We measure solar radiation for power plant owners and research sites, and we build our own field stations. We need an automated solar tracker that keeps six instruments on the sun from sunrise to sunset, all year, with nobody on site. It is a premium instrument: price matters less than lost days of data.

The instruments are ours. Five have 38.1 mm tubes with at least 200 mm of bare length. Two of these carry 101.6 mm flanges, one with a 110 mm filter wheel; two are 373 mm long with their hoods; one is slim. The sixth is a four-quadrant sun sensor with an M16 x 1 thread. Thermopile signals are only about 8 microvolts per W/m². Our cabinet supplies power, an RS-485 line and a stop loop.

The tracker stands on open roof decks in rain and sun. Wear must be adjustable on site with hand tools.

We have a general machine shop with turning, milling, sheet work and welding. Suppliers offer castings, mouldings, gears, grinding, printing, laser cutting, finishing and electronics.

| Need | Target |
|---|---|
| Yearly volume | 25 |
| Instruments, together | 15 kg |
| Site latitude | 25° to 60° north |
| Pointing at the sun | within 0.1° |
| Each driven axis | 40 N m, slews at 2°/s |
| Gust to withstand | 40 m/s |
| Power cut | holds its position |
| Supply | 24 V DC, 35 W |
| Protection | IP65 |
| Highest point above deck | 1,100 mm |
| Instruments above deck | at least 150 mm |
| Mass with instruments | 50 kg at most |
| Errors of the deck bolts | heading ±12°, level 0.5° |
| Deck bolts | M10 on a 290 mm square |

---

## What the sun and the wind ask

At 60° north the longest day runs about 142° either side of noon, and the sun's declination stays within 23.5° of the equator. I give the daily axis ±163° and the seasonal one ±30°.

A 40 m/s gust has a pressure of ½ × 1.2 × 40² = 960 Pa. On about 0.10 m² of head and instruments, with a drag factor of 1.2, that is about 120 N. I carry half the payload, 7.5 kg, on each side of the head.

## One slow axis, not two busy ones

An altitude-azimuth mount needs no latitude setting. But at 25° north the midsummer sun passes 1.6° from the zenith, where azimuth must turn at 15 × cos 23.4° / sin 1.6°, about 500° an hour. A motor can do that, but both axes work all day and both add error. With one axis parallel to the earth's, a steady 15° an hour follows the sun, and the other moves less than half a degree a day. I choose this equatorial layout and accept two joints set by hand at installation.

## A pedestal with two settings made once

The pedestal is a 141 mm aluminium pipe with a 6.5 mm wall, welded between two 12 mm flanges. A gust puts about 79 N m on its foot. Over 262 mm this tilts the top by 79,000 × 262 / (69,000 × 6.2 million) rad, or 0.003°. Steel would add mass for stiffness that isn't needed.

Three screws level the base flange on a sole plate drilled for the deck bolts. Above, a slotted disc turns ±15° on a centre pin and is clamped by three M8 screws.

A 62 mm square block swings between two 10 mm cheeks to set the latitude. Head, trays and payload, about 29.5 kg at 366 mm, load this joint with 106 N m, and the gust adds 44. Two M8 screws in the arc slots, at 102 mm radius and about 9.4 kN each, hold 2 × 9,400 × 0.15 × 0.102 = 288 N m by friction. The two pivot screws add to that. With all four loose for setting, though, nothing else on the block would carry the 106 N m, and the head could drop on the installer's hands. So a 16 mm square rest bar is slid up under the block and clamped in the same slots by two more M8 screws, which hold another 288 N m. A set screw through the bar carries the block 92 mm from the pivot, with 106 / 0.092 = 1,150 N, and tilts it by 0.8° a turn. The bar is shifted only while the block's own screws are tight, so a large change goes in steps of a few degrees. Between settings it stays at the slots' lower end, where it stops the block at 20°.

## A hollow shaft that stands still

The polar shaft is screwed to the block and doesn't turn; the head turns round it on two 35 mm tapered roller bearings, back to back in a turned neck. The cables set its size. Their plugs need a 17 mm bore, and the 4 mm keyway in the 30 mm wheel seat then leaves a 2.5 mm wall. A 25 mm seat would leave none. The shaft is stainless 303, turned, with a ground bearing seat.

## 40 N m, held without power

Suppose one tray is loaded, the other empty, and the whole gust lands on the loaded one. The polar axis enters the head 22 mm off centre, so the far tray sits at 187 mm: 75 × 0.187 + 120 × 0.187 + 3 for the offset head is just under 40 N m. The 40 N m rating is therefore real.

Both axes use the same drive: a NEMA 23 stepper, a 15 to 48 tooth belt stage and a 60:1 worm, 192:1 in all. At about 0.6 N m running and 35 per cent efficiency it gives 0.6 × 192 × 0.35 = 40 N m. A motor straight on the worm would give under 13. A planetary reducer would be more efficient, but would run back in a power cut unless a brake were added. The worm's lead angle is 4.3°, which locks while the friction on its flanks is above 0.07.

The worm runs in angular-contact bearings in a one-piece cradle. Two set screws stop the sliding cradle at 0.03 mm of backlash, which is 0.04° at the 45 mm pitch radius, and take up wear later. The wheel is a bought bronze one. The worm is case-hardened and its flanks polished, because it makes sixty turns for each of the wheel's.

A half-round vane in an optical switch gives the home position. A cam opens a limit switch near each end of travel, and a hardened pin meets the cradle 1.2° past the range, so the switch never takes the stop's load.

## A head made of plates

A cast housing would need patterns, and its bearing seats would still need machining. At 25 a year I screw and dowel 15 mm plates together: laser-cut blanks, faced and milled, with jigs for the edge holes. Flat 3 mm covers and a rolled 2 mm cap close the box, so both drives and the electronics share one enclosure. O-rings, lip seals, gaskets and beads of sealant keep the rain out.

## Six instruments in line

One panel of instruments in front of the head would be simple, but tubes at least 200 mm long that start in front of the cover, 83 mm out, have their middle at least 183 mm ahead of the declination axis. 150 N there is up to 27 N m, two thirds of the drive's rating. Two trays, one on each end of the declination shaft, keep the load near the axis.

Each tray has two clamp bars, 154 mm over their outer faces, which fits the bare tube. Seats 111 mm apart leave 9.4 mm even between two large flanges, and a row 165 mm out leaves 8.2 mm between flange and head. The sun sensor screws into a turned holder of the tubes' diameter.

Each tray's adapter sits on a 1:10 taper. An M8 end screw draws it up with about 10 kN, and friction holds roughly 70 N m, more than the drive's 56 N m at stall. A key clocks it. Two screws turn each tray about 1.1° either way, to bring the two sets of sights into agreement.

## Wires that twist

A slip ring would allow endless turning, but its contact noise competes with microvolt signals. The axis never needs a full turn, so two 6 mm cables pass up the polar shaft and twist over about 200 mm. A sheet bridge grips them above the shaft and keeps the twist off the plugs. The deck cable plugs into the block, which stands still. The instruments' leads enter through six M12 sockets in the rear cover, and their signals have a separate board and cable from the motors' supply.

## Building and service

The cheeks are screwed to the block and the rest bar before the azimuth plate, so the fork takes its width from the block. The harness goes in before the polar shaft, which slides over its plugs. The wheel stack is built dry once, to pick the shim that centres the wheel on its worm. Each tray is loaded on the bench and then set on its adapter's spigot; its screws stay within reach of a key.

## Check against the brief

- **Payload, 15 kg:** met by calculation at the most loaded joints; the latitude clamps hold 288 N m against 150, and with one tray empty the polar drive needs 75 × 0.187 + 3 = 17 N m of its 40 in still air.
- **Latitude, 25° to 60°:** met; the joint sets from 20° to 90°, with the full daily swing throughout.
- **Pointing, 0.1°:** to be tested. Backlash is 0.04° and a full step 0.0094°; the sun sensor trims only what all six share. A seat 0.25 mm out over the 144 mm between its bars uses up the 0.1°, so the seats' tolerances must be worked out first.
- **40 N m and 2°/s:** speed met, at 64 motor turns a minute; torque not shown, as the 40 N m rests on an assumed efficiency. If the test gives less, the belt ratio must rise.
- **Gust:** met at the latitude joint, 150 of 288 N m, and at the azimuth clamp, with the far tray at most 0.34 m from the centre pin, 120 × 0.34 = 41 of 3 × 9,400 × 0.15 × 0.111 = 470 N m. The polar drive's 39.5 of 40 N m rests on an estimated area, and isn't shown until that is taken from the model.
- **Power cut:** locking is to be tested under vibration, which can lower the friction; if a worm creeps, its motor needs a brake.
- **Supply, 35 W:** met by calculation, because the controller steps only one motor at a time. Each motor can take 2 × 1.4² × 3.6 = 14 W in its windings and 4 W in work, so both together would take 36 W before the electronics. One takes 18 W, the other rests at a quarter of its current with 0.9 W, and the 5 V electronics take 2.5 W. That is about 21 W, and leaves over 13 W for the relay and for losses; a slew on both axes takes longer.
- **IP65:** to be tested.
- **Signals, 8 µV per W/m²:** to be tested for noise with a motor stepping, as their cable twists beside the supply's.
- **Cabinet:** planned; the deck cable brings 24 V, RS-485 and the stop loop, whose relay cuts both motors, but the circuits aren't in the model yet.
- **Height:** met; the instruments sweep about 300 mm round a centre 662 mm up at 60°, and the offset head adds 11 mm, so they reach about 975 mm.
- **Above deck:** met; at 25° the centre is 500 mm up, less 20 mm for the offset head, which leaves about 180 mm.
- **Mass:** met; an estimated 36 kg with about 7 kg of instruments, so about 44 kg with the full 15 kg.
- **Deck errors:** met; heading ±15°, and 0.5° of level needs 2.5 mm of lift, which the screws have.
- **Deck bolts:** met; the sole plate has four 11 mm holes on the 290 mm square.
- **25 a year:** met; no piece needs a mould or a pattern.
- **Wear:** met; the mesh screws take up 2 × 0.3 × tan 20° = 0.22 mm of backlash before the teeth bottom, though the head must be opened.
- **Cost:** not costed.

Some weak spots stay open. The offset polar axis costs about 6 N m at full load. Instruments on one tray can't be aimed singly and rely on the machined seats; if these miss 0.1°, each seat needs its own adjustment. There is no encoder, so lost steps show only at the home vane or the sun sensor, and the controller must check both vanes nightly. Opening a cover means cutting and renewing a bead of sealant.

design.py (build123d, millimetres) builds the pieces and their assembly, and ends with product, the parts list, where each made piece names the folder of its shop programs. Its other words: bodies: what moves as one, the first standing still; joins: how the copies of a body hold; joints: a tree, each at 0 in the pose drawn; holds_by: the pair that keeps a setting, or hand, or load; stops: copies that meet at the end of a range; couples: gears, screws, belts and cables; followers: pushed along until they touch; cables: drawn only; order: each copy with the way it comes from, and how far; show: about six seconds of the product at work; stands: false if it is held, hung or bolted down; mounted: what a wall, door or bench holds; in_place: wound, tied or threaded where it sits; yearly: how many are made in a year; spec: the ratings, loads, sizes and flows of such a product; drives: what moves each axis; tools: tool points with their payload. Part 1 of 3:

FILE: design.py
"""Equatorial two-axis sun tracker with six radiometers."""

import math

from build123d import *


# ---------------------------------------------------------------- pose and ranges
LATITUDE, HOUR, DECLINATION = 39.7, 52, 5.5  # HOUR: degrees before noon
AZIMUTH_TRIM, LATITUDE_LOW, LATITUDE_HIGH = 15, 20, 90
POLAR_TRAVEL, DEC_TRAVEL, OVERRUN = 163, 30, 1.2  # the limit switches open 1.5 degrees before; the pins stop OVERRUN after

# ---------------------------------------------------------------- shop standards
PITCH = {2: 0.4, 3: 0.5, 4: 0.7, 5: 0.8, 6: 1.0, 8: 1.25}
CORE = {2: 1.6, 3: 2.5, 4: 3.3, 5: 4.2, 6: 5.0, 8: 6.8}
CLEAR = {2: 2.4, 3: 3.4, 4: 4.5, 5: 5.5, 6: 6.6, 8: 9.0}
HEAD = {2: 3.8, 3: 5.5, 4: 7, 5: 8.5, 6: 10, 8: 13}
HEX = {2: 1.5, 3: 2.5, 4: 3, 5: 4, 6: 5, 8: 6}
COUNTERBORE = {4: (7.5, 4.5), 5: (9.5, 5.5)}
SINK = 2.24  # ISO 10642 head, in diameters
LEAD_IN, PLAY, GRIP = 0.5, 0.04, 0.02  # chamfer; slip and close fits, on the diameter
DOWEL_D, DOWEL_L, PRESS = 5, 16, 0.02  # holes for m6 pins are reamed this much under size
CORD, GROOVE_W, GROOVE_H = 2, 2.7, 1.5  # ISO 3601 face seals: squeezed 25 per cent, the groove 78 per cent full
# DIN 988 shims, picked from 0.1 to 1.0 in steps of 0.05. They give each worm 0.04 of preload; on the declination shaft
# the left one centres the wheel on its worm, and the right one then leaves 0.02 of end play.
SHIM_T = 0.5

# ---------------------------------------------------------------- pedestal
DISC_T = 12
SOLE_W, SOLE_R, SOLE_HOLE, DECK_PITCH, DECK_HOLE = 340, 30, 200, 290, 11
BASE_D, ANCHOR_R = 304, 141
TUBE_D, TUBE_WALL, TUBE_L = 141, 6.5, 262  # ASTM B241 pipe, 5 inch schedule 40, which comes from 140.5 to 142.9 across
TUBE_END, TUBE_END_L, TUBE_PLAY = 140, 3.5, 0.2  # turned, so that any such pipe fits the top flange
RECESS_D, RECESS_H = TUBE_END + TUBE_PLAY, 3
FOOT_D, FOOT_L = 138, 6  # the foot goes half way through the base flange, up to its shoulder; the other half is room for the weld
BASE_HOLE, BEAD = FOOT_D + TUBE_PLAY, 1.5  # BEAD: the sealant round the foot, and along the cap's ends
TOP_D, TRIM_R, SLOT_W, CENTRE_PIN = 254, 111, 8.5, 10
LOCK_R, LOCK_ANGLE = 82, -60
LEVEL_R, LEVEL_SCREW_R = 133, 15.5
EARTH_AT, LUG_T, LUG_L = (-140, -105), 1.5, 27
BASE_Z = DISC_T
TUBE_Z = BASE_Z + DISC_T - FOOT_L
TOP_Z = TUBE_Z + TUBE_L - RECESS_H
PLATE_Z = TOP_Z + DISC_T

# ---------------------------------------------------------------- latitude bracket
PIVOT_X, PIVOT_H, PIVOT_HOLE = -75, 44, 8.3
CHEEK_T, CHEEK_R, CHEEK_BACK, CLAMP_R = 10, 113, 38, 102
CHEEK_SCREWS, CHEEK_DOWELS = (-23, 38, 99), (7, 69)  # from the pivot
REST_ANGLE, REST_W, REST_SCREW_L = 25, 16, 20  # while it carries the block, the rest bar lies this many degrees below the polar axis, in the same slots
BLOCK_W, BLOCK_TAIL, BLOCK_L = 62, 23, 127
SOCKET_AT, SOCKET_HOLE, SOCKET_W, SOCKET_PITCH, SOCKET_T = 42, 20.5, 28.6, 23, 2.4  # MIL-DTL-26482 shell 14, square flange
CABLE_BORE, CABLE_BORE_L, BLOCK_RING = 20, 98, 38

# ---------------------------------------------------------------- polar bearing
FLANGE_D, FLANGE_T, FLANGE_SCREW = 88, 8, 22
PILOT_D, PILOT_L, POLAR_BORE = 30, 6, 17  # the harness passes with its plugs on
TAPER_D, TAPER_OD, TAPER_T, CUP_T = 35, 62, 18, 14  # ISO 355 bearing 32007 X
CONE_SEAT, CUP_SEAT = TAPER_D - 0.02, TAPER_OD - 0.04  # g6 and P7: the shaft stands still and the neck turns
LAND_D, LAND_L, SEAL_T = 42, 10, 7  # DIN 3760 seal 42 x 62 x 7
NECK_D, NECK_L, NECK_GAP, NECK_CHAMFER = 100, 60, 1, 6
COLLAR_D, COLLAR_T = 127, 9
SPIGOT_D, NECK_WAIST, NECK_SCREW_R, NECK_RING = 72, 54, 44, 110
WHEEL_SHIM_T = 1  # DIN 988, picked from 0.5 to 1.5 in steps of 0.05: it centres the wheel on its worm within 0.03
NECK_Z = BLOCK_L + FLANGE_T + NECK_GAP
HEAD_Z = NECK_Z + NECK_L

# ---------------------------------------------------------------- head
HEAD_W, FRAME_D, WALL, DEC_H, POLAR_X = 212, 158, 15, 170, 22
INNER = HEAD_W / 2 - WALL
COVER_H, COVER_T = 172, 3
COVER_SIDE_X, COVER_SIDE_FIRST, COVER_SIDE_PITCH, COVER_FOOT_PITCH = 100, 16, 47, 49
GASKET_T, GASKET_GAP = 1, 0.8  # 40 Shore A
CAP_R, CAP_T, CAP_LEG, LEDGE = 76.5, 2, 18, 5
CAP_W = 2 * (INNER + LEDGE) - 0.4
RAIL_W, RAIL_H, RAIL_SCREW_Y, CAP_SCREWS = 25, 12, 57, (-70, 0, 70)
RAIL_DROP = CAP_LEG - RAIL_H / 2
SEAM_DEPTH, SEAM_LAP, SEAM_RISE = 8, 1.5, 6  # the bead of sealant: behind the cover, on its edge, and up the cap
WALL_SCREWS, WALL_DOWELS = (-55, 0, 55), (-28, 28)
PAD_X, PAD_L, PAD_W, PAD_TOP, PAD_PITCH = 51, 50, 30, 86, 30

# ---------------------------------------------------------------- worm drive, the same on both axes
MODULE, TEETH, WORM_PD, PRESSURE, BACKLASH = 1.5, 60, 20, 20, 0.03  # lead angle 4.3 degrees; 0.04 degrees of play at the axis
WORM_LEAD, WHEEL_PD = math.pi * MODULE, MODULE * TEETH
CENTRES = (WHEEL_PD + WORM_PD) / 2
MESH_Z, FACE_W = 26, 12  # heights count from the plate that carries the drive
HUB_FROM, HUB_TO, HUB_D, BOSS_D, WHEEL_BORE = 5, 42, 44, 60, 30
KEY_W, KEY_H, KEY_L, KEY_Z, KEY_SEAT, KEY_TOP = 8, 7, 32, 22, 4, 3.3  # DIN 6885 key 8 x 7, through cam and wheel
KEY_SCREW_Z = 35  # a set screw on the key takes the play out of the wheel
NUT_PITCH, NUT_T, THREAD_L, RELIEF_W, RELIEF_D = 1.5, 7, 8.5, 3.5, 27.6  # M30 x 1.5 for a KM6 locknut
CAM_FROM, CAM_R, CAM_LOBE, CAM_RAMP, CAM_FILLET = 12, 41, 42.7, 4, 7  # the ramp, in degrees of turn
PIN_D, PIN_L, PIN_R = 8, 16, 33
WORM_L, WORM_RUN_OUT, WORM_NECK, WORM_TAIL, WORM_END, WORM_FLAT, WORM_FLAT_L = 32, 4, 14.5, 8, 61, 0.6, 10
SMALL_D, SMALL_LAND, SMALL_OD, SMALL_T = 10, 18, 30, 9  # angular-contact bearings 7200 B, face to face
WORM_JOURNAL, WORM_SEAT = SMALL_D + 0.01, SMALL_OD + 0.01  # k5, H7
CRADLE_BACK, CRADLE_EDGE, CRADLE_HALF, CRADLE_BASE, CRADLE_H = -73, -37, 46, 10, 44
NOSE_X, NOSE_W, NOSE_FILLET = -28, 10, 5
TOWER_T, CRADLE_HOLE, RETAINER_PITCH, RETAINER_HOLE = 11, 6, 26, 24
CRADLE_SCREWS = [(x - CENTRES, y) for x in (-12.5, 12.5) for y in (-29.5, 29.5)]
GUIDE_X, GUIDE_Y, GUIDE_H, GUIDE_TRAVEL = -58, 17, 7, 1.5  # the cradle slides on two dowels
GUIDE_W, GUIDE_SLOT_H = DOWEL_D + 0.1, GUIDE_H + 0.5
MESH_SCREW_Z, MESH_SCREW_L = 4.5, 12  # a set screw against each dowel sets the centre distance
LIMIT_R, LIMIT_ANGLE, LIMIT_PITCH, LIMIT_T, LIMIT_STROKE = 51.3, 14, 9.5, 6.4, 2  # the lobe presses the plunger in by 1.4
PLATE_T, RETAINER_W = 4, 38
MOTOR_W, MOTOR_L, MOTOR_PITCH, MOTOR_PILOT, MOTOR_SHAFT, MOTOR_SHAFT_L = 56.4, 56, 47.14, 38.1, 6.35, 20.6  # NEMA 23
MOTOR_AT, MOTOR_FLANGE, MOTOR_HOLE = (7, 58), 5, 5.1
BELT_TAKE_UP = MOTOR_HOLE - 4  # the motor slides on its M4 screws
BELT_PITCH, BELT_W, BELT_T, MOTOR_TEETH, WORM_TEETH = 3, 9, 1.2, 15, 48  # HTD 3M
PULLEY_Z, PULLEY_W, PULLEY_L, PULLEY_HUB = CRADLE_HALF + PLATE_T + 1, 10, 16, 17
VANE_R, VANE_BORE, VANE_T, VANE_SCREW_R = 49, 46, 1.5, 26.5
BRACKET_FRONT, BRACKET_BACK, BRACKET_W, BRACKET_T = 45, 69, 44, 12
BRACKET_X, BRACKET_POST, BRACKET_H = 56, 12, 58
BRACKET_SCREWS = [(63, -14), (63, 14)]
OPTO_Z, OPTO_PITCH = HUB_TO + VANE_T / 2, 19

# ---------------------------------------------------------------- declination shaft
DEC_D, DEC_LAND, DEC_OD, DEC_T = 25, 32, 47, 12  # bearing 6005
DEC_JOURNAL, DEC_SEAT = DEC_D + 0.01, DEC_OD + 0.01  # k5, H7
DEC_BODY, DEC_SHOULDER, DEC_COLLAR, DEC_HALF = 28, 31, 36, 131
TRACK_D, TRACK_LEAD_L = 24, 3  # the seal's track, and its DIN 3760 lead-in, which ends on the taper
END_D, END_FROM, END_TAPER = 21.5, 113, 1 / 10  # the adapter's seat, an ISO 1119 taper 1 : 10, and its large end
DRAW_UP = 0.4  # the end screw, at 15 N m and 10 kN, draws the adapter this far up: 0.04 tight, it holds 70 N m without the key
END_KEY, END_KEY_L, END_KEY_SEAT, END_KEY_TOP = 6, 16, 3.5, 2.8  # DIN 6885 key 6 x 6, parallel to the axis; depths at the large end
END_THREAD_L, END_WASHER_D, END_WASHER_T = 16, 32, 6
SEAL_CAP_D, SEAL_CAP_T, SEAL_OD, SEAL_CAP_HOLE, SEAL_SCREW_R = 76, 6, 37, 34, 32  # DIN 3760 seal 24 x 37 x 7
SEAL_CAP_RING = 50

# ---------------------------------------------------------------- trays
ADAPTER_X, ADAPTER_W, ADAPTER_T = 114, 102, 12
TRAY_PILOT_D, TRAY_PILOT_L = 40, 6  # the adapter's spigot, on which the tray turns while it is aimed
ADAPTER_SCREW_X, ADAPTER_SCREW_Y, TRAY_HOLE = 32, 20, 8  # beside the middle instrument, where a key reaches them; oversize for aiming
AIM_X, AIM_Y, AIM_PIN_D, AIM_PIN_L, AIM_HOLE, AIM_SCREW_L = 41, 35, 8, 20, 11, 12  # two set screws push on two pins of the tray: 1.1 degrees a turn
FLAT_KEY_W, FLAT_KEY_T, FLAT_KEY_L = 10, 6, 22  # DIN 6885-3 key 10 x 6
TRAY_GROOVE_W = 12  # round the flat key, it lets the tray turn 1.1 degrees each way
TRAY_L, TRAY_FRONT, TRAY_REAR, TRAY_T = 280, -68, 86, 10
ROW_X, SEAT_PITCH, SEAT_D, SPLIT = 165, 111, 38.1, 0.6  # for 1.5 inch instrument tubes
SEAT_EASE = 0.05  # a seat's radius is this much larger, so that the tube passes its lips and lies on its floor
BAR_T, CLAMP_H, MIDDLE_L, CLAMP_GAP = 10, 22, 78, 0.6
CLAMP_SCREW, CLAMP_SEAT, BAR_SCREWS, BAR_DOWELS = 23.5, 10, (-72, -40, 40, 72), (-56, 56)
TRAY_X = ADAPTER_X + ADAPTER_T
BAR_H = ROW_X - TRAY_X - TRAY_T
BAR_Y = (TRAY_FRONT + BAR_T / 2, TRAY_REAR - BAR_T / 2)
HOLDER_PROUD, HOLDER_NOSE, HOLDER_L, SENSOR_THREAD = 3, 22, 20, 16
HOLDER_COLLAR, HOLDER_COLLAR_T = 44, 3  # squares the sensor on the back of the bar

# ---------------------------------------------------------------- instruments; heights count sunward from the tray's front
NIP_D, NIP_FRONT, NIP_REAR, NIP_END, NIP_BEZEL, NIP_WINDOW = 101.6, 47, -171, -214, 59, 21
WHEEL_OFFSET, WHEEL_ANGLE, FILTER_WHEEL_D, FILTER_Z, FILTER_T, CELL_D, CELL_BORE = 35, -48, 110, 61, 4, 38, 24
CH1_D, CH1_HEAD, CH1_L, CH1_WINDOW, CH1_FACES, CH1_TURNS = 56, 35, 320, 16, (74, 39), (180, 19)
HOOD_T, HOOD_SIDE, HOOD_L, CLIP_Z = 1, 37, 53, -16
SLIM_FRONT, SLIM_REAR = 102, -170

# ---------------------------------------------------------------- boards
BOARD_T, BOARD_W, BOARD_H, BOARD_HOLE, BOARD_SPACER = 1.6, 90, 100, 3.2, 3
BOARD_AT, BOARD_HOLES = (27, 98), [(x, y) for x in (-40, 40) for y in (-45, 45)]
STEPPER_CHIPS, HEAT_PAD_W, HEAT_PAD_T = [(27, 30), (3, 30)], 18, 3.5  # a soft pad under each leads its heat into the side plate
HEADER_H, PLUG_H = 7, 10
# Each job has its own number of ways, so that no plug fits a header that would harm it.
CONNECTORS = {"Switch": 2, "Home": 3, "Four-way": 4, "Six-way": 6, "Supply": 8, "Signal": 12}
TWO_ROWS = (8, 12)  # JST PHD, whose plugs pass the polar shaft; the others are JST XH
DRIVER_PLUGS = {  # reference: (ways, x, y)
    "J1": (8, 33, -8.5), "J2": (4, 27, 44), "J3": (4, 3, 44), "J4": (3, -19.5, -44), "J5": (3, -11, 44),
    "J6": (2, -9, -44), "J7": (2, -30, -44), "J8": (2, -21, 44), "J9": (2, -30, 44), "J10": (6, 7, -26),
}
JUNCTION_W, JUNCTION_H, JUNCTION_AT, JUNCTION_GAP = 80, 58, (-44, 56), 10
JUNCTION_PLUGS = {"J7": (12, 14, 0), "J8": (6, -18, 0)}
SOCKETS = [(x, y) for y in (16, -16) for x in (-26, 0, 26)]
M12_HOLE, VENT_AT, SACHET_AT = 12.2, (60, 36), (0, 125)
BRIDGE_X, BRIDGE_W, BRIDGE_H, BRIDGE_FOOT, BRIDGE_T = -56, 30, 55, 18, 2  # from the polar axis
GROMMET_D, HARNESS_D, HARNESS_Y, CLIP_H = 20, 6, 3.6, 4.5

ON = (Align.CENTER, Align.CENTER, Align.MIN)
UNDER = (Align.CENTER, Align.CENTER, Align.MAX)
CUT = Mode.SUBTRACT


# ================================================================ features that many pieces share
def polar(r, angle):
    return r * math.cos(math.radians(angle)), r * math.sin(math.radians(angle))


def circle_of(r, count, first=0):
    return [polar(r, first + k * 360 / count) for k in range(count)]


def facing(normal, points):
    """Places whose z axis stands out of a face."""
    return [Plane(origin=p, z_dir=normal).location for p in points]


def on_top(points, z):
    return facing((0, 0, 1), [(x, y, z) for x, y in points])


def beneath(points, z=0):
    return facing((0, 0, -1), [(x, y, z) for x, y in points])


def half_section(points):
    """The sketch of a turned piece, from its (radius, height) corners."""
    with BuildSketch(Plane.XZ, mode=Mode.PRIVATE) as sketch:
        with BuildLine():
            Polyline(*points, close=True)
        make_face()
    return sketch.sketch


def drilled(places, d, depth):
    """Blind holes that end in the drill's point."""
    with Locations(*places):
        Cylinder(d / 2, depth, align=UNDER, mode=CUT)
        with Locations((0, 0, -depth)):
            Cone(0, d / 2, 0.3 * d, align=UNDER, mode=CUT)


def bored(places, d, depth):
    with Locations(*places):
        Cylinder(d / 2, depth, align=UNDER, mode=CUT)


def tapped(places, size, depth):
    """Blind threads, drilled two pitches deeper."""
    bored(places, size, depth)
    drilled(places, CORE[size], depth + 2 * PITCH[size])


def counterbored(places, size, through, depth=None):
    bored(places, CLEAR[size], through)
    bored(places, COUNTERBORE[size][0], depth or COUNTERBORE[size][1])


def countersunk(places, size, through):
    bored(places, CLEAR[size], through)
    with Locations(*places):
        Cone(CLEAR[size] / 2, SINK * size / 2, (SINK * size - CLEAR[size]) / 2, align=UNDER, mode=CUT)


def led_in(places, d, depth, lead=LEAD_IN):
    """Bores with a lead-in chamfer at the mouth."""
    bored(places, d, depth)
    with Locations(*places):
        Cone(d / 2, d / 2 + lead, lead, align=UNDER, mode=CUT)


def keyseat(plane, length, width, depth):
    with BuildSketch(plane, mode=Mode.PRIVATE) as seat:
        SlotOverall(length, width)
    extrude(seat.sketch, -depth, mode=CUT)


def ring_groove(place, bore):
    """For an O-ring of this bore, which sits on the groove's inner wall."""
    with BuildSketch(Plane(place), mode=Mode.PRIVATE) as groove:
        Circle(bore / 2 + GROOVE_W)
        Circle(bore / 2, mode=CUT)
    extrude(groove.sketch, -GROOVE_H, mode=CUT)


def wheel_seat(z):
    """A shaft's corners from the wheel's seat over the relief to the end of the locknut's thread; z: the drive's plate."""
    r, top = WHEEL_BORE / 2, z + HUB_TO
    return [(r - GRIP / 2, top - RELIEF_W), (RELIEF_D / 2, top - RELIEF_W), (RELIEF_D / 2, top), (r, top), (r, top + THREAD_L - 1), (r - 1, top + THREAD_L)]


# ================================================================ pedestal
ANCHORS, JACKS, TRIMS = circle_of(ANCHOR_R, 6, 30), circle_of(ANCHOR_R, 3, 60), circle_of(TRIM_R, 3)
LEVEL_SCREWS = circle_of(LEVEL_SCREW_R, 3, 60)
CHEEK_Y = (-(BLOCK_W + CHEEK_T) / 2, (BLOCK_W + CHEEK_T) / 2)
CHEEK_FEET = [(PIVOT_X + x, y) for y in CHEEK_Y for x in CHEEK_SCREWS]
CHEEK_PINS = [(PIVOT_X + x, CHEEK_Y[0]) for x in CHEEK_DOWELS]  # the other cheek takes its place from the block, and is screwed down last


def make_sole_plate():
    with BuildPart() as plate:
        with BuildSketch():
            RectangleRounded(SOLE_W, SOLE_W, SOLE_R)
            Circle(SOLE_HOLE / 2, mode=CUT)
            with GridLocations(DECK_PITCH, DECK_PITCH, 2, 2):
                Circle(DECK_HOLE / 2, mode=CUT)
        extrude(amount=DISC_T)
        bored(on_top([*ANCHORS, EARTH_AT], DISC_T), 6, DISC_T)
    return plate.part


def make_base_flange():
    with BuildPart() as flange:
        Cylinder(BASE_D / 2, DISC_T, align=ON)
        led_in(on_top([(0, 0)], DISC_T), BASE_HOLE, DISC_T)
        bored(on_top(ANCHORS, DISC_T), CLEAR[6], DISC_T)
        bored(on_top(JACKS, DISC_T), 8, DISC_T)
        tapped(on_top([(LEVEL_R + x, y) for x, y in LEVEL_SCREWS], DISC_T), 3, 6.5)
    return flange.part


def make_pedestal_tube():
    with BuildPart() as tube:
        with BuildSketch():
            Circle(TUBE_D / 2)
            Circle(TUBE_D / 2 - TUBE_WALL, mode=CUT)
        extrude(amount=TUBE_L)
        for z, d, length in ((0, FOOT_D, FOOT_L), (TUBE_L - TUBE_END_L, TUBE_END, TUBE_END_L)):
            with BuildSketch(Plane.XY.offset(z)):
                Circle(TUBE_D)
                Circle(d / 2, mode=CUT)
            extrude(amount=length, mode=CUT)
    return tube.part


def make_foot_seam():
    """The cured bead that keeps rain out of the joint between tube and base flange."""
    with BuildPart() as seam:
        revolve(half_section([(TUBE_D / 2, 0), (TUBE_D / 2 + BEAD, 0), (TUBE_D / 2, BEAD)]), Axis.Z)
    return seam.part


def make_top_flange():
    with BuildPart() as flange:
        Cylinder(TOP_D / 2, DISC_T, align=ON)
        led_in(beneath([(0, 0)]), RECESS_D, RECESS_H)
        Hole((CENTRE_PIN - PRESS) / 2)
        bored(on_top(TRIMS, DISC_T), 8, DISC_T)
    return flange.part


def make_azimuth_plate():
    with BuildPart() as plate:
        with BuildSketch():
            Circle(TOP_D / 2)
            for k in range(len(TRIMS)):
                SlotArc(Edge.make_circle(TRIM_R, start_angle=120 * k - AZIMUTH_TRIM, end_angle=120 * k + AZIMUTH_TRIM), SLOT_W, mode=CUT)
        extrude(amount=DISC_T)
        drilled(beneath([(0, 0)]), CENTRE_PIN + PLAY, 7.5)
        counterbored(beneath(CHEEK_FEET), 5, DISC_T)
        bored(beneath(CHEEK_PINS), DOWEL_D - PRESS, DISC_T)
        bored(beneath([polar(LOCK_R, LOCK_ANGLE)]), 6, DISC_T)  # for a set screw that bears on the top flange
    return plate.part


# ================================================================ latitude bracket
BLOCK_SCREWS = [place for side in (-1, 1) for place in facing((0, side, 0), [(0, side * (BLOCK_W - PLAY) / 2, z) for z in (0, CLAMP_R)])]
REST_ENDS = [place for side in (-1, 1) for place in facing((0, side, 0), [(0, side * (BLOCK_W - PLAY) / 2, 0)])]
REST_Z, REST_X = polar(CLAMP_R, REST_ANGLE)
SOCKET_SCREWS = [(x, y) for x in (-SOCKET_PITCH / 2, SOCKET_PITCH / 2) for y in (-SOCKET_PITCH / 2, SOCKET_PITCH / 2)]
SOCKET_FACE = Pos(-BLOCK_W / 2, 0, SOCKET_AT) * Rot(0, -90, 0)
FLANGE_SCREWS = [(x, y) for x in (-FLANGE_SCREW, FLANGE_SCREW) for y in (-FLANGE_SCREW, FLANGE_SCREW)]


def make_cheek():
    """About the latitude pivot."""
    crown = math.sqrt(CHEEK_R**2 - CHEEK_BACK**2)
    with BuildPart() as cheek:
        with BuildSketch():
            with BuildLine():
                Polyline((-CHEEK_BACK, crown), (-CHEEK_BACK, -PIVOT_H), (CHEEK_R, -PIVOT_H), (CHEEK_R, 0))
                RadiusArc((CHEEK_R, 0), (-CHEEK_BACK, crown), -CHEEK_R)
            make_face()
            SlotArc(Edge.make_circle(CLAMP_R, start_angle=LATITUDE_LOW - REST_ANGLE, end_angle=LATITUDE_HIGH), SLOT_W, mode=CUT)
            Circle(PIVOT_HOLE / 2, mode=CUT)
        extrude(amount=CHEEK_T / 2, both=True)
        tapped(facing((0, -1, 0), [(x, -PIVOT_H, 0) for x in CHEEK_SCREWS]), 5, 15)
        drilled(facing((0, -1, 0), [(x, -PIVOT_H, 0) for x in CHEEK_DOWELS]), DOWEL_D + PLAY, 10)
    return cheek.part


def make_tilt_block():
    """About the latitude pivot; z is the polar axis."""
    with BuildPart() as block:
        with Locations((0, 0, -BLOCK_TAIL)):
            Box(BLOCK_W, BLOCK_W - PLAY, BLOCK_TAIL + BLOCK_L, align=ON)
        chamfer(block.faces().filter_by(Plane.XZ).edges(), LEAD_IN)
        end = on_top([(0, 0)], BLOCK_L)
        drilled(end, CABLE_BORE, CABLE_BORE_L)
        led_in(end, PILOT_D, PILOT_L + 1)
        ring_groove(end[0], BLOCK_RING)
        drilled([SOCKET_FACE], SOCKET_HOLE, BLOCK_W / 2 - 3)
        tapped([SOCKET_FACE * Pos(p) for p in SOCKET_SCREWS], 3, 7)
        tapped(BLOCK_SCREWS, 8, 15)
        tapped(on_top(FLANGE_SCREWS, BLOCK_L), 6, 14)
    return block.part


def make_rest_bar():
    """It carries the tilt block while the latitude is set; x points away from the block."""
    with BuildPart() as bar:
        Box(REST_W, BLOCK_W - PLAY, REST_W)
        tapped(REST_ENDS, 8, 15)
        bored(facing((1, 0, 0), [(REST_W / 2, 0, 0)]), 8, REST_W)
    return bar.part


# ================================================================ polar bearing
LOWER_Z, DRIVE_Z = FLANGE_T + LAND_L, HEAD_Z + WALL - BLOCK_L  # on the shaft: the lower bearing, the drive's plate
POLAR_SHAFT = [
    (POLAR_BORE / 2, -PILOT_L), (PILOT_D / 2 - LEAD_IN, -PILOT_L), ((PILOT_D - PLAY) / 2, LEAD_IN - PILOT_L), ((PILOT_D - PLAY) / 2, 0),
    (FLANGE_D / 2, 0), (FLANGE_D / 2, FLANGE_T), (LAND_D / 2, FLANGE_T), (LAND_D / 2, LOWER_Z - 1.5), (LAND_D / 2 - LEAD_IN, LOWER_Z),
    (CONE_SEAT / 2, LOWER_Z), (CONE_SEAT / 2, DRIVE_Z + 3), (TAPER_D / 2 - LEAD_IN, DRIVE_Z + 4), ((WHEEL_BORE - GRIP) / 2, DRIVE_Z + 4),
    *wheel_seat(DRIVE_Z), (POLAR_BORE / 2, DRIVE_Z + HUB_TO + THREAD_L),
]
NECK_TOP = NECK_L + WALL - LEAD_IN
CUP_LOW, CUP_HIGH = LAND_L - NECK_GAP + TAPER_T, NECK_L + WALL - TAPER_T
NECK_OUTSIDE = [
    (NECK_D / 2 - NECK_CHAMFER, 0), (NECK_D / 2, NECK_CHAMFER), (NECK_D / 2, NECK_L - COLLAR_T), (COLLAR_D / 2, NECK_L - COLLAR_T), (COLLAR_D / 2, NECK_L),
    ((SPIGOT_D - PLAY) / 2, NECK_L), ((SPIGOT_D - PLAY) / 2, NECK_TOP - LEAD_IN), (SPIGOT_D / 2 - LEAD_IN, NECK_TOP),
]
NECK_INSIDE = [
    (CUP_SEAT / 2 + LEAD_IN, NECK_TOP), (CUP_SEAT / 2, NECK_TOP - LEAD_IN), (CUP_SEAT / 2, CUP_HIGH), (NECK_WAIST / 2, CUP_HIGH),
    (NECK_WAIST / 2, CUP_LOW), (CUP_SEAT / 2, CUP_LOW), (CUP_SEAT / 2, LEAD_IN), (CUP_SEAT / 2 + LEAD_IN, 0),
]
NECK_SCREWS = circle_of(NECK_SCREW_R, 6, 30)
SPACER_BORE, SPACER_T = TAPER_D + 0.2, HUB_FROM - WHEEL_SHIM_T


def make_polar_shaft():
    with BuildPart() as shaft:
        revolve(half_section(POLAR_SHAFT), Axis.Z)
        with Locations((-BLOCK_W / 2, 0, 0)):
            Box(FLANGE_D, FLANGE_D, FLANGE_T, align=(Align.MAX, Align.CENTER, Align.MIN), mode=CUT)  # flush with the block's back
        countersunk(on_top(FLANGE_SCREWS, FLANGE_T), 6, FLANGE_T)
        keyseat(Plane((0, -WHEEL_BORE / 2, DRIVE_Z + KEY_Z), (0, 0, 1), (0, -1, 0)), KEY_L, KEY_W, KEY_SEAT)
    return shaft.part


def make_neck():
    with BuildPart() as neck:
        revolve(half_section(NECK_OUTSIDE + NECK_INSIDE), Axis.Z)
        tapped(on_top(NECK_SCREWS, NECK_L), 5, 12)
    return neck.part


def make_wheel_spacer():
    with BuildPart() as spacer:
        Cylinder(HUB_D / 2, SPACER_T, align=ON)
        Hole(SPACER_BORE / 2)
    return spacer.part


# ================================================================ worm drive
TEETH_FROM, TEETH_TO, WHEEL_TIP = MESH_Z - FACE_W / 2, MESH_Z + FACE_W / 2, WHEEL_PD / 2 + 1.5 * MODULE
CAM_HUB = [(0, HUB_FROM), (HUB_D / 2 - LEAD_IN, HUB_FROM), (HUB_D / 2, HUB_FROM + LEAD_IN), (HUB_D / 2, CAM_FROM), (0, CAM_FROM)]
STOP_PINS = {POLAR_TRAVEL: [(PIN_R, 0)], DEC_TRAVEL: [polar(PIN_R, side * (POLAR_TRAVEL - DEC_TRAVEL)) for side in (1, -1)]}
VANE_SCREWS = [polar(VANE_SCREW_R, a) for a in (45, 135)]
WORM_TIP, WORM_ROOT, JOURNAL_Z = WORM_PD / 2 + MODULE, WORM_PD / 2 - 1.2 * MODULE, CRADLE_HALF - SHIM_T - SMALL_T
WORM = [
    (0, -CRADLE_HALF), (SMALL_D / 2 - LEAD_IN, -CRADLE_HALF), (WORM_JOURNAL / 2, LEAD_IN - CRADLE_HALF), (WORM_JOURNAL / 2, -JOURNAL_Z), (WORM_NECK / 2, -JOURNAL_Z),
    (WORM_NECK / 2, -WORM_L / 2), (WORM_TIP, WORM_RUN_OUT - WORM_L / 2), (WORM_TIP, WORM_L / 2 - WORM_RUN_OUT), (WORM_NECK / 2, WORM_L / 2),
    (WORM_NECK / 2, JOURNAL_Z), (WORM_JOURNAL / 2, JOURNAL_Z), (WORM_JOURNAL / 2, CRADLE_HALF), (SMALL_D / 2 - LEAD_IN, CRADLE_HALF + LEAD_IN),
    ((WORM_TAIL - GRIP) / 2, CRADLE_HALF + LEAD_IN), ((WORM_TAIL - GRIP) / 2, WORM_END - LEAD_IN), (WORM_TAIL / 2 - LEAD_IN, WORM_END), (0, WORM_END),
]
WORM_GAP_FLOOR = WORM_LEAD / 2 - 2 * (WORM_PD / 2 - WORM_ROOT) * math.tan(math.radians(PRESSURE))
RETAINER_SCREWS = [(x, y) for x in (-RETAINER_PITCH / 2, RETAINER_PITCH / 2) for y in (-RETAINER_PITCH / 2, RETAINER_PITCH / 2)]
MOTOR_SCREWS = [(x, y) for x in (-MOTOR_PITCH / 2, MOTOR_PITCH / 2) for y in (-MOTOR_PITCH / 2, MOTOR_PITCH / 2)]
LIMIT_PLACES = [Rot(0, 0, a) * Pos(LIMIT_R, 0, BRACKET_T) * Rot(0, 0, 180) for a in (-LIMIT_ANGLE, LIMIT_ANGLE)]
LIMIT_SCREWS = [place * Pos(0, y) for place in LIMIT_PLACES for y in (-LIMIT_PITCH / 2, LIMIT_PITCH / 2)]
GUIDES = [(GUIDE_X, y) for y in (-GUIDE_Y, GUIDE_Y)]
WORM_AXIS = Pos(-CENTRES, 0, MESH_Z) * Rot(90, 0, 0)
MOTOR_AXIS = WORM_AXIS * Pos(*MOTOR_AT)
TOWER_ENDS = [WORM_AXIS * Pos(0, 0, CRADLE_HALF), WORM_AXIS * Rot(0, 180, 0) * Pos(0, 0, CRADLE_HALF)]
OPTO_SCREWS = [(BRACKET_X, 0, OPTO_Z + z) for z in (-OPTO_PITCH / 2, OPTO_PITCH / 2)]


def tooth_ring(h):
    """The wheel's rim at h above mid face, where a tooth stands on x. The worm's section there is a rack, and the teeth are its envelope."""
    pitch, rise, lean = WHEEL_PD / 2, WORM_LEAD / (2 * math.pi), math.tan(math.radians(PRESSURE))
    root, throat = (CENTRES - math.sqrt(r**2 - h**2) for r in (WORM_PD / 2 + 1.2 * MODULE, WORM_PD / 2 - MODULE))
    tip = min(throat, WHEEL_TIP)

    def flank(r, side):
        """(radius, degrees from the tooth's middle): where the rack's normal passes through the pitch point."""
        x = r
        for _ in range(30):
            reach = math.hypot(CENTRES - x, h)
            rack = rise * math.asin(h / reach) + side * (WORM_LEAD / 4 - BACKLASH / 2 + (reach - WORM_PD / 2) * lean)
            y = (pitch - x) / (rise * h / reach**2 - side * lean * (CENTRES - x) / reach)
            x += 0.7 * (r - math.hypot(x, y))
        return r, math.degrees(math.atan2(y, x) - (y - rack) / pitch)

    radii = (root, (root + tip) / 2, tip)
    tooth = [flank(r, -1) for r in radii] + [flank(r, 1) for r in radii[::-1]]
    points = [(*polar(r, a + k * 360 / TEETH), MESH_Z + h) for k in range(TEETH) for r, a in tooth]
    edges = []
    for k in range(0, len(points), 3):
        edges += [Edge.make_three_point_arc(*points[k:k + 3]), Edge.make_line(points[k + 2], points[(k + 3) % len(points)])]
    return Face(Wire(edges))


def make_worm_wheel():
    """A gear maker's throated wheel, about the drive's plate. It meets the worm along lines: 260 MPa at the rated torque, 425 allowed (DIN 3996)."""
    with BuildPart() as wheel:
        loft([tooth_ring(k * FACE_W / 6) for k in range(-3, 4)])
        with Locations((0, 0, TEETH_TO)):
            Cylinder(BOSS_D / 2, HUB_TO - TEETH_TO, align=ON)
        led_in(beneath([(0, 0)], TEETH_FROM), WHEEL_BORE, HUB_TO)
        Box(KEY_W, WHEEL_BORE / 2 + KEY_TOP, HUB_TO, align=(Align.CENTER, Align.MAX, Align.MIN), mode=CUT)
        bored(facing((0, -1, 0), [(0, -BOSS_D / 2, KEY_SCREW_Z)]), 5, BOSS_D / 2)
        tapped(on_top(VANE_SCREWS, HUB_TO), 3, 6)
    return wheel.part


def limit_cam(travel):
    """Keyed under the wheel. At either end of the travel its lobe runs under a limit switch, and then a pin meets the cradle's nose."""
    crest = LIMIT_ANGLE + travel + OVERRUN
    foot = crest - CAM_RAMP
    with BuildPart() as cam:
        with BuildSketch(Plane.XY.offset(CAM_FROM)) as track:
            with BuildLine():
                ThreePointArc(polar(CAM_R, -foot), (CAM_R, 0), polar(CAM_R, foot))
                ThreePointArc(polar(CAM_LOBE, crest), (-CAM_LOBE, 0), polar(CAM_LOBE, -crest))
                for side in (-1, 1):
                    Line(polar(CAM_R, side * foot), polar(CAM_LOBE, side * crest))
            make_face()
            fillet(track.vertices().sort_by_distance((0, 0))[:2], CAM_FILLET)
        extrude(amount=TEETH_FROM - CAM_FROM)
        revolve(half_section(CAM_HUB), Axis.Z)
        led_in(beneath([(0, 0)], HUB_FROM), WHEEL_BORE, TEETH_FROM)
        Box(KEY_W, WHEEL_BORE / 2 + KEY_TOP, TEETH_FROM, align=(Align.CENTER, Align.MAX, Align.MIN), mode=CUT)
        bored(on_top(STOP_PINS[travel], TEETH_FROM), PIN_D - PRESS, TEETH_FROM - CAM_FROM)
    return cam.part


def make_polar_cam():
    return limit_cam(POLAR_TRAVEL)


def make_declination_cam():
    return limit_cam(DEC_TRAVEL)


def make_worm():
    """Single start, right-handed; at mid length its groove lies on +x."""
    over = WORM_TIP + 0.2
    mouth = WORM_GAP_FLOOR / 2 + (over - WORM_ROOT) * math.tan(math.radians(PRESSURE))
    section = half_section([(WORM_ROOT, -WORM_GAP_FLOOR / 2), (over, -mouth), (over, mouth), (WORM_ROOT, WORM_GAP_FLOOR / 2)])
    turn = Solid.sweep(section.face(), Wire([Edge.make_helix(WORM_LEAD, WORM_LEAD, WORM_PD / 2)]), is_frenet=True)
    with BuildPart() as worm:
        revolve(half_section(WORM), Axis.Z)
        for k in range(-4, 4):
            add(turn.moved(Pos(0, 0, k * WORM_LEAD)), mode=CUT)
        with Locations((0, WORM_TAIL / 2 - WORM_FLAT, WORM_END)):
            Box(WORM_TAIL, WORM_TAIL, WORM_FLAT_L, align=(Align.CENTER, Align.MIN, Align.MAX), mode=CUT)
    return worm.part


def make_worm_cradle():
    """About the wheel's axis. Its nose is the stop for the cam's pins."""
    corner = (Align.MIN, Align.CENTER, Align.MIN)
    with BuildPart() as cradle:
        with BuildSketch() as base:
            with Locations((CRADLE_BACK, 0)):
                Rectangle(CRADLE_EDGE - CRADLE_BACK, 2 * CRADLE_HALF, align=corner[:2])
                Rectangle(NOSE_X - CRADLE_BACK, NOSE_W, align=corner[:2])
            fillet(base.vertices().sort_by_distance((CRADLE_EDGE, 0))[:2], NOSE_FILLET)
        extrude(amount=CRADLE_BASE)
        with Locations((CRADLE_BACK, 0, 0)):
            with GridLocations(0, 2 * CRADLE_HALF - TOWER_T, 1, 2):
                Box(CRADLE_EDGE - CRADLE_BACK, TOWER_T, CRADLE_H, align=corner)
        led_in(TOWER_ENDS, WORM_SEAT, TOWER_T)
        tapped([end * Pos(x, y) for end in TOWER_ENDS for x, y in RETAINER_SCREWS], 3, 7)
        bored(on_top(CRADLE_SCREWS, CRADLE_BASE), CRADLE_HOLE, CRADLE_BASE)  # oversize, for the cradle's travel
        with BuildSketch():
            for x, y in GUIDES:
                SlotCenterPoint((CRADLE_EDGE, y), (x - GUIDE_TRAVEL, y), GUIDE_W)
        extrude(amount=GUIDE_SLOT_H, mode=CUT)
        bored(facing((-1, 0, 0), [(CRADLE_BACK, y, MESH_SCREW_Z) for _, y in GUIDES]), 4, GUIDE_X - CRADLE_BACK)
    return cradle.part


def make_motor_plate():
    """About the worm's axis; it also keeps the worm's bearing in."""
    half, (mx, my), reach = RETAINER_W / 2, MOTOR_AT, MOTOR_W / 2 + 0.8
    with BuildPart() as plate:
        with BuildSketch() as outline:
            with BuildLine():
                Polyline((-half, -half), (half, -half), (half, half), (mx + reach, my - reach - 2), (mx + reach, my + reach + 2),
                         (mx - reach, my + reach + 2), (mx - reach, my - reach - 2), (-half, half), close=True)
            make_face()
            fillet(outline.vertices(), 3)
            Circle(RETAINER_HOLE / 2, mode=CUT)
            with Locations(MOTOR_AT):
                Circle((MOTOR_PILOT + BELT_TAKE_UP + 0.6) / 2, mode=CUT)
        extrude(amount=PLATE_T)
        bored(on_top([(mx + x, my + y) for x, y in MOTOR_SCREWS], PLATE_T), 4, PLATE_T)
        countersunk(on_top(RETAINER_SCREWS, PLATE_T), 3, PLATE_T)
    return plate.part


def make_bearing_plate():
    with BuildPart() as plate:
        with BuildSketch():
            RectangleRounded(RETAINER_W, RETAINER_W, 3)
            Circle(RETAINER_HOLE / 2, mode=CUT)
        extrude(amount=PLATE_T)
        countersunk(on_top(RETAINER_SCREWS, PLATE_T), 3, PLATE_T)
    return plate.part


def make_vane():
    """Its edge crosses the optical switch at mid travel."""
    with BuildPart() as vane:
        with BuildSketch():
            Circle(VANE_R)
            Circle(VANE_BORE / 2, mode=CUT)
            Rectangle(2 * VANE_R + 2, VANE_R + 1, align=(Align.CENTER, Align.MAX), mode=CUT)
            with Locations(*VANE_SCREWS):
                Circle(CLEAR[3] / 2, mode=CUT)
        extrude(amount=VANE_T)
    return vane.part


def make_switch_bracket():
    """About the wheel's axis. The limit switches lie on its foot, and the home switch stands on its post."""
    back = (Align.MAX, Align.CENTER, Align.MIN)
    with BuildPart() as bracket:
        with Locations((BRACKET_BACK, 0, 0)):
            Box(BRACKET_BACK - BRACKET_FRONT, BRACKET_W, BRACKET_T, align=back)
            Box(BRACKET_BACK - BRACKET_X, BRACKET_POST, BRACKET_H, align=back)
        counterbored(on_top(BRACKET_SCREWS, BRACKET_T), 4, BRACKET_T)
        tapped(LIMIT_SCREWS, 2, 6.5)
        tapped(facing((-1, 0, 0), OPTO_SCREWS), 3, 6.5)
    return bracket.part


# ================================================================ head
POLAR_DRIVE = Pos(POLAR_X, 0, WALL) * Rot(0, 0, 90)
LEFT_WALL = Plane((-INNER, 0, DEC_H), (0, 0, 1), (1, 0, 0)).location
RIGHT_WALL = Plane((INNER, 0, DEC_H), (0, 0, 1), (-1, 0, 0)).location
COVER_ROWS = [COVER_SIDE_FIRST + k * COVER_SIDE_PITCH for k in range(4)]
COVER_COLUMNS = [(k - 1.5) * COVER_FOOT_PITCH for k in range(4)]
COVER_SCREWS = [(x, y) for x in (-COVER_SIDE_X, COVER_SIDE_X) for y in COVER_ROWS] + [(x, WALL / 2) for x in COVER_COLUMNS]
WALL_FEET = [(WALL / 2 - DEC_H, y) for y in WALL_SCREWS] + [(-RAIL_DROP, y) for y in (-RAIL_SCREW_Y, RAIL_SCREW_Y)]
WALL_PINS = [(WALL / 2 - DEC_H, y) for y in WALL_DOWELS]
BOARD_FEET = [(BOARD_AT[1] - DEC_H + y, BOARD_AT[0] - x) for x, y in BOARD_HOLES]
SEAL_SCREWS = circle_of(SEAL_SCREW_R, 4, 45)
CAP_IN = CAP_R - CAP_T
PAD_SCREWS = [(-PAD_PITCH / 2, 0), (PAD_PITCH / 2, 0)]
SEAL_CAP_SPIGOT = WALL - DEC_T - SHIM_T
SEAL_CAP_OUTSIDE = [
    (DEC_OD / 2 - LEAD_IN, -SEAL_CAP_SPIGOT), ((DEC_SEAT - PLAY) / 2, LEAD_IN - SEAL_CAP_SPIGOT), ((DEC_SEAT - PLAY) / 2, 0),
    (SEAL_CAP_D / 2, 0), (SEAL_CAP_D / 2, SEAL_CAP_T - LEAD_IN), (SEAL_CAP_D / 2 - LEAD_IN, SEAL_CAP_T),
]
SEAL_CAP_INSIDE = [
    (SEAL_OD / 2 + LEAD_IN, SEAL_CAP_T), (SEAL_OD / 2, SEAL_CAP_T - LEAD_IN), (SEAL_OD / 2, SEAL_CAP_T - SEAL_T),
    (SEAL_CAP_HOLE / 2, SEAL_CAP_T - SEAL_T), (SEAL_CAP_HOLE / 2, -SEAL_CAP_SPIGOT),
]
COVER_SOCKETS = [(-JUNCTION_AT[0] - x, JUNCTION_AT[1] + y) for x, y in SOCKETS]
COVER_VENT = (-VENT_AT[0], VENT_AT[1])
BRIDGE_SCREWS = [(POLAR_X + BRIDGE_X - 11, y) for y in (-8, 8)]


def make_bottom_plate():
    with BuildPart() as plate:
        Box(2 * INNER, FRAME_D, WALL, align=ON)
        led_in(beneath([(POLAR_X, 0)]), SPIGOT_D, WALL)
        ring_groove(beneath([(POLAR_X, 0)])[0], NECK_RING)
        tapped(on_top(BRIDGE_SCREWS, WALL), 4, 9.5)
        counterbored(on_top([(POLAR_X + x, y) for x, y in NECK_SCREWS], WALL), 5, WALL)
        tapped([POLAR_DRIVE * Pos(p) for p in CRADLE_SCREWS], 5, 10.5)
        drilled([POLAR_DRIVE * Pos(p) for p in GUIDES], DOWEL_D - PRESS, DOWEL_L - GUIDE_H)
        tapped([POLAR_DRIVE * Pos(p) for p in BRACKET_SCREWS], 4, 9.5)
        for side in (-1, 1):
            tapped(facing((0, side, 0), [(x, side * FRAME_D / 2, WALL / 2) for x in COVER_COLUMNS]), 4, 9.5)
            tapped(facing((side, 0, 0), [(side * INNER, y, WALL / 2) for y in WALL_SCREWS]), 5, 12)
            drilled(facing((side, 0, 0), [(side * INNER, y, WALL / 2) for y in WALL_DOWELS]), DOWEL_D - PRESS, DOWEL_L / 2)
    return plate.part


def make_side_plate():
    """About the declination axis, inner face at z = 0. Both sides are alike: each has the holes of drive and board."""
    r = FRAME_D / 2
    with BuildPart() as plate:
        with BuildSketch():
            Circle(r)
            Rectangle(DEC_H, FRAME_D, align=(Align.MAX, Align.CENTER))
        extrude(amount=-WALL)
        with BuildSketch():  # the ledge that the cap lies on
            with Locations((-CAP_LEG - 1, 0)):
                Rectangle(FRAME_D, FRAME_D + 2, align=(Align.MIN, Align.CENTER))
            Circle(CAP_IN, mode=CUT)
            Rectangle(2 * CAP_LEG, 2 * CAP_IN, align=(Align.MAX, Align.CENTER), mode=CUT)
        extrude(amount=-LEDGE, mode=CUT)
        led_in(beneath([(0, 0)], -WALL), DEC_SEAT, WALL)
        ring_groove(beneath([(0, 0)], -WALL)[0], SEAL_CAP_RING)
        counterbored(beneath(WALL_FEET, -WALL), 5, WALL)
        tapped(beneath(SEAL_SCREWS, -WALL), 4, 7.5)
        drilled(on_top(WALL_PINS, 0), DOWEL_D + PLAY, 10)
        tapped(on_top(CRADLE_SCREWS, 0), 5, 10.5)
        drilled(on_top(GUIDES, 0), DOWEL_D - PRESS, DOWEL_L - GUIDE_H)
        tapped(on_top(BRACKET_SCREWS, 0), 4, 9.5)
        tapped(on_top(BOARD_FEET, 0), 3, 7.5)
        for side in (-1, 1):
            tapped(facing((0, side, 0), [(h - DEC_H, side * r, INNER - COVER_SIDE_X) for h in COVER_ROWS]), 4, 9.5)
    return plate.part


def make_tie_rail():
    """The cap's face at y = 0."""
    with BuildPart() as rail:
        Box(2 * INNER, RAIL_W, RAIL_H, align=(Align.CENTER, Align.MIN, Align.CENTER))
        tapped(facing((0, -1, 0), [(x, 0, 0) for x in CAP_SCREWS]), 3, 7.5)
        for side in (-1, 1):
            tapped(facing((side, 0, 0), [(side * INNER, CAP_IN - RAIL_SCREW_Y, 0)]), 5, 12)
    return rail.part

def make_cable_bridge():
    """About the polar axis. It holds the harness over the shaft, so that the twist stays in the shaft and off the plugs."""
    t, x = BRIDGE_T, BRIDGE_X
    with BuildPart() as bridge:
        with BuildSketch(Plane.XZ) as side:
            Polygon((x - BRIDGE_FOOT, 0), (x + t, 0), (x + t, BRIDGE_H - t), (BRIDGE_W / 2, BRIDGE_H - t), (BRIDGE_W / 2, BRIDGE_H), (x, BRIDGE_H), (x, t), (x - BRIDGE_FOOT, t), align=None)
            for corner, radius in (((x, t), t), ((x + t, BRIDGE_H - t), t), ((x + t, 0), 2 * t), ((x, BRIDGE_H), 2 * t)):
                fillet(side.vertices().sort_by_distance(corner)[0], radius)
        extrude(amount=BRIDGE_W / 2, both=True)
        bored(on_top([(0, 0)], BRIDGE_H), GROMMET_D, t)
        bored(on_top([(sx - POLAR_X, y) for sx, y in BRIDGE_SCREWS], t), CLEAR[4], t)
    return bridge.part


def make_cap():
    """About the declination axis."""
    with BuildPart() as cap:
        with BuildSketch(Plane.YZ):
            for r, mode in ((CAP_R, Mode.ADD), (CAP_IN, CUT)):
                with BuildLine():
                    Polyline((-r, 0), (-r, -CAP_LEG), (r, -CAP_LEG), (r, 0))
                    ThreePointArc((r, 0), (0, r), (-r, 0))
                make_face(mode=mode)
        extrude(amount=CAP_W / 2, both=True)
        for side in (-1, 1):
            bored(facing((0, side, 0), [(x, side * CAP_R, -RAIL_DROP) for x in CAP_SCREWS]), CLEAR[3], CAP_T)
        bored(on_top([(PAD_X + x, y) for x, y in PAD_SCREWS], CAP_R), CLEAR[3], 2 * CAP_T)
    return cap.part


def make_level_pad():
    """A flat, square to the polar axis, for the clinometer that sets the latitude; the cap's crown at z = 0."""
    with BuildPart() as pad:
        with BuildSketch(Plane.YZ):
            with Locations((0, PAD_TOP - CAP_R)):
                Rectangle(PAD_W, PAD_W, align=(Align.CENTER, Align.MAX))
            with Locations((0, -CAP_R)):
                Circle(CAP_R, mode=CUT)
        extrude(amount=PAD_L / 2, both=True)
        tapped(beneath(PAD_SCREWS, -1), 3, 6.5)
    return pad.part


def make_front_cover():
    with BuildPart() as cover:
        Box(HEAD_W, COVER_H, COVER_T, align=(Align.CENTER, Align.MIN, Align.MIN))
        countersunk(on_top(COVER_SCREWS, COVER_T), 4, COVER_T)
    return cover.part


def make_rear_cover():
    with BuildPart() as cover:
        add(make_front_cover())
        bored(on_top([*COVER_SOCKETS, COVER_VENT], COVER_T), M12_HOLE, COVER_T)
    return cover.part


def make_cover_gasket():
    with BuildPart() as gasket:
        with BuildSketch():
            Rectangle(HEAD_W, COVER_H, align=(Align.CENTER, Align.MIN))
            with Locations((0, WALL)):
                Rectangle(2 * (INNER + LEDGE), COVER_H, align=(Align.CENTER, Align.MIN), mode=CUT)
            with Locations(*COVER_SCREWS):
                Circle(CLEAR[4] / 2, mode=CUT)
        extrude(amount=GASKET_T)
    return gasket.part


def make_seam_strip():
    """The cured bead between cap and cover, about the declination axis. It bonds to both and to the side plates, and sheds the rain over the cover's edge."""
    cover, edge = -FRAME_D / 2 - GASKET_GAP, COVER_H - DEC_H
    toe = (-math.sqrt(CAP_R**2 - (edge + SEAM_RISE) ** 2), edge + SEAM_RISE)
    with BuildPart() as strip:
        with BuildSketch(Plane.YZ):
            with BuildLine():
                Polyline((-CAP_R, 0), (-CAP_R, edge - SEAM_DEPTH), (cover, edge - SEAM_DEPTH), (cover, edge), (cover - SEAM_LAP, edge), toe)
                RadiusArc(toe, (-CAP_R, 0), -CAP_R)
            make_face()
        extrude(amount=INNER + LEDGE, both=True)
    return strip.part


def make_cap_seam():
    """The cured bead along one end of the cap, from seam strip to seam strip; about the declination axis, the side plate's rim at z = 0."""
    start = math.degrees(math.asin((COVER_H - DEC_H + SEAM_RISE) / CAP_R))
    with BuildPart() as seam:
        revolve(half_section([(CAP_R, 0), (CAP_R + BEAD, 0), (CAP_R, BEAD)]).rotate(Axis.Z, start - 90), Axis.Z, 180 - 2 * start)
    return seam.part


def make_seal_cap():
    with BuildPart() as cap:
        revolve(half_section(SEAL_CAP_OUTSIDE + SEAL_CAP_INSIDE), Axis.Z)
        countersunk(on_top(SEAL_SCREWS, SEAL_CAP_T), 4, SEAL_CAP_T)
    return cap.part


# ================================================================ declination shaft and trays
def taper_radius(z):
    """Of the shaft's end, at z from its middle."""
    return (END_D - (z - END_FROM) * END_TAPER) / 2


DEC_END = [  # each end steps down from the bearing's seat to the seal's track, and again to the adapter's taper with its keyway
    (DEC_JOURNAL / 2, INNER), (DEC_JOURNAL / 2, INNER + DEC_T - 0.5), (TRACK_D / 2, INNER + DEC_T + 1), (TRACK_D / 2, END_FROM - TRACK_LEAD_L),
    *[(taper_radius(z), z) for z in (END_FROM, DEC_HALF - LEAD_IN)], (taper_radius(DEC_HALF) - LEAD_IN, DEC_HALF), (0, DEC_HALF),
]
DEC_MIDDLE = [
    (DEC_SHOULDER / 2, -INNER), (DEC_SHOULDER / 2, 1.5 - INNER), (DEC_COLLAR / 2, 1.5 - INNER), (DEC_COLLAR / 2, HUB_FROM - INNER),
    ((WHEEL_BORE - GRIP) / 2, HUB_FROM - INNER), *wheel_seat(-INNER), (DEC_BODY / 2, INNER),
]
DEC_SHAFT = [*[(r, -z) for r, z in DEC_END[::-1]], *DEC_MIDDLE, *DEC_END]
HUB_KEY_Z, END_KEYSEAT_L = DEC_HALF - END_KEY_L / 2, END_KEY_L + END_KEY
END_KEYSEAT_Z = HUB_KEY_Z + END_KEY / 2
ADAPTER_L = ADAPTER_T + TRAY_PILOT_L  # it ends 1 beyond the shaft, so that the end washer bears on it alone
ADAPTER_BORE = [(taper_radius(ADAPTER_X + DRAW_UP + z), z) for z in (ADAPTER_L, 0)]
ADAPTER_PILOT = [(TRAY_PILOT_D / 2 - LEAD_IN, ADAPTER_L), ((TRAY_PILOT_D - PLAY) / 2, ADAPTER_L - LEAD_IN), ((TRAY_PILOT_D - PLAY) / 2, ADAPTER_T)]
ADAPTER_SCREWS = [(x, y) for x in (-ADAPTER_SCREW_X, ADAPTER_SCREW_X) for y in (-ADAPTER_SCREW_Y, ADAPTER_SCREW_Y)]
AIM_PINS = [(x, AIM_Y) for x in (-AIM_X, AIM_X)]
END_WASHER = [
    (END_WASHER_D / 2 - LEAD_IN, END_WASHER_T), (END_WASHER_D / 2, END_WASHER_T - LEAD_IN), (END_WASHER_D / 2, 0), (CLEAR[8] / 2, 0), (CLEAR[8] / 2, END_WASHER_T),
]
FLAT_KEY_END = FLAT_KEY_L + FLAT_KEY_W / 2 - ADAPTER_W / 2
TRAY_SCREWS = [(x, y) for y in BAR_Y for x in BAR_SCREWS]
TRAY_PINS = [(x, y) for y in BAR_Y for x in BAR_DOWELS]
SEATS = (-SEAT_PITCH, 0, SEAT_PITCH)
HOLDER = [
    (SENSOR_THREAD / 2, -BAR_T - HOLDER_COLLAR_T), (HOLDER_COLLAR / 2, -BAR_T - HOLDER_COLLAR_T), (HOLDER_COLLAR / 2, -BAR_T), (SEAT_D / 2, -BAR_T),
    (SEAT_D / 2, HOLDER_PROUD - LEAD_IN), (SEAT_D / 2 - LEAD_IN, HOLDER_PROUD), (HOLDER_NOSE / 2, HOLDER_PROUD), (HOLDER_NOSE / 2, HOLDER_L), (SENSOR_THREAD / 2, HOLDER_L),
]


def make_declination_shaft():
    with BuildPart() as shaft:
        revolve(half_section(DEC_SHAFT), Axis.Z)
        keyseat(Plane((0, -WHEEL_BORE / 2, KEY_Z - INNER), (0, 0, 1), (0, -1, 0)), KEY_L, KEY_W, KEY_SEAT)
        for z in (-END_KEYSEAT_Z, END_KEYSEAT_Z):
            keyseat(Plane((0, -END_D / 2, z), (0, 0, 1), (0, -1, 0)), END_KEYSEAT_L, END_KEY, END_KEY_SEAT)
        tapped(on_top([(0, 0)], DEC_HALF) + beneath([(0, 0)], -DEC_HALF), 8, END_THREAD_L)
    return shaft.part


def make_adapter():
    """A hub on the shaft's taper; z points away from the head and -y to the sun. Its four threads also take the puller."""
    with BuildPart() as adapter:
        Box(ADAPTER_W, ADAPTER_W, ADAPTER_T, align=ON)
        revolve(half_section([(0, ADAPTER_L), *ADAPTER_PILOT, (0, ADAPTER_T)]), Axis.Z)
        revolve(half_section([(0, ADAPTER_L), *ADAPTER_BORE, (0, 0)]), Axis.Z, mode=CUT)
        chamfer(adapter.faces().sort_by(Axis.Z)[0].inner_wires()[0].edges(), LEAD_IN)
        Box(END_KEY, END_D / 2 + END_KEY_TOP, ADAPTER_L, align=(Align.CENTER, Align.MIN, Align.MIN), mode=CUT)
        keyseat(Plane((0, FLAT_KEY_END - ADAPTER_W / 2, ADAPTER_T), (0, 1, 0), (0, 0, 1)), ADAPTER_W, FLAT_KEY_W - 2 * PRESS, FLAT_KEY_T / 2)
        bored(on_top(ADAPTER_SCREWS, ADAPTER_T), 6, ADAPTER_T)
        bored(on_top(AIM_PINS, ADAPTER_T), AIM_HOLE, ADAPTER_T)
        bored(facing((0, 1, 0), [(x, ADAPTER_W / 2, ADAPTER_T / 2) for x, _ in AIM_PINS]), 5, ADAPTER_W / 2 - AIM_Y)
    return adapter.part


def make_end_washer():
    with BuildPart() as washer:
        revolve(half_section(END_WASHER), Axis.Z)
    return washer.part
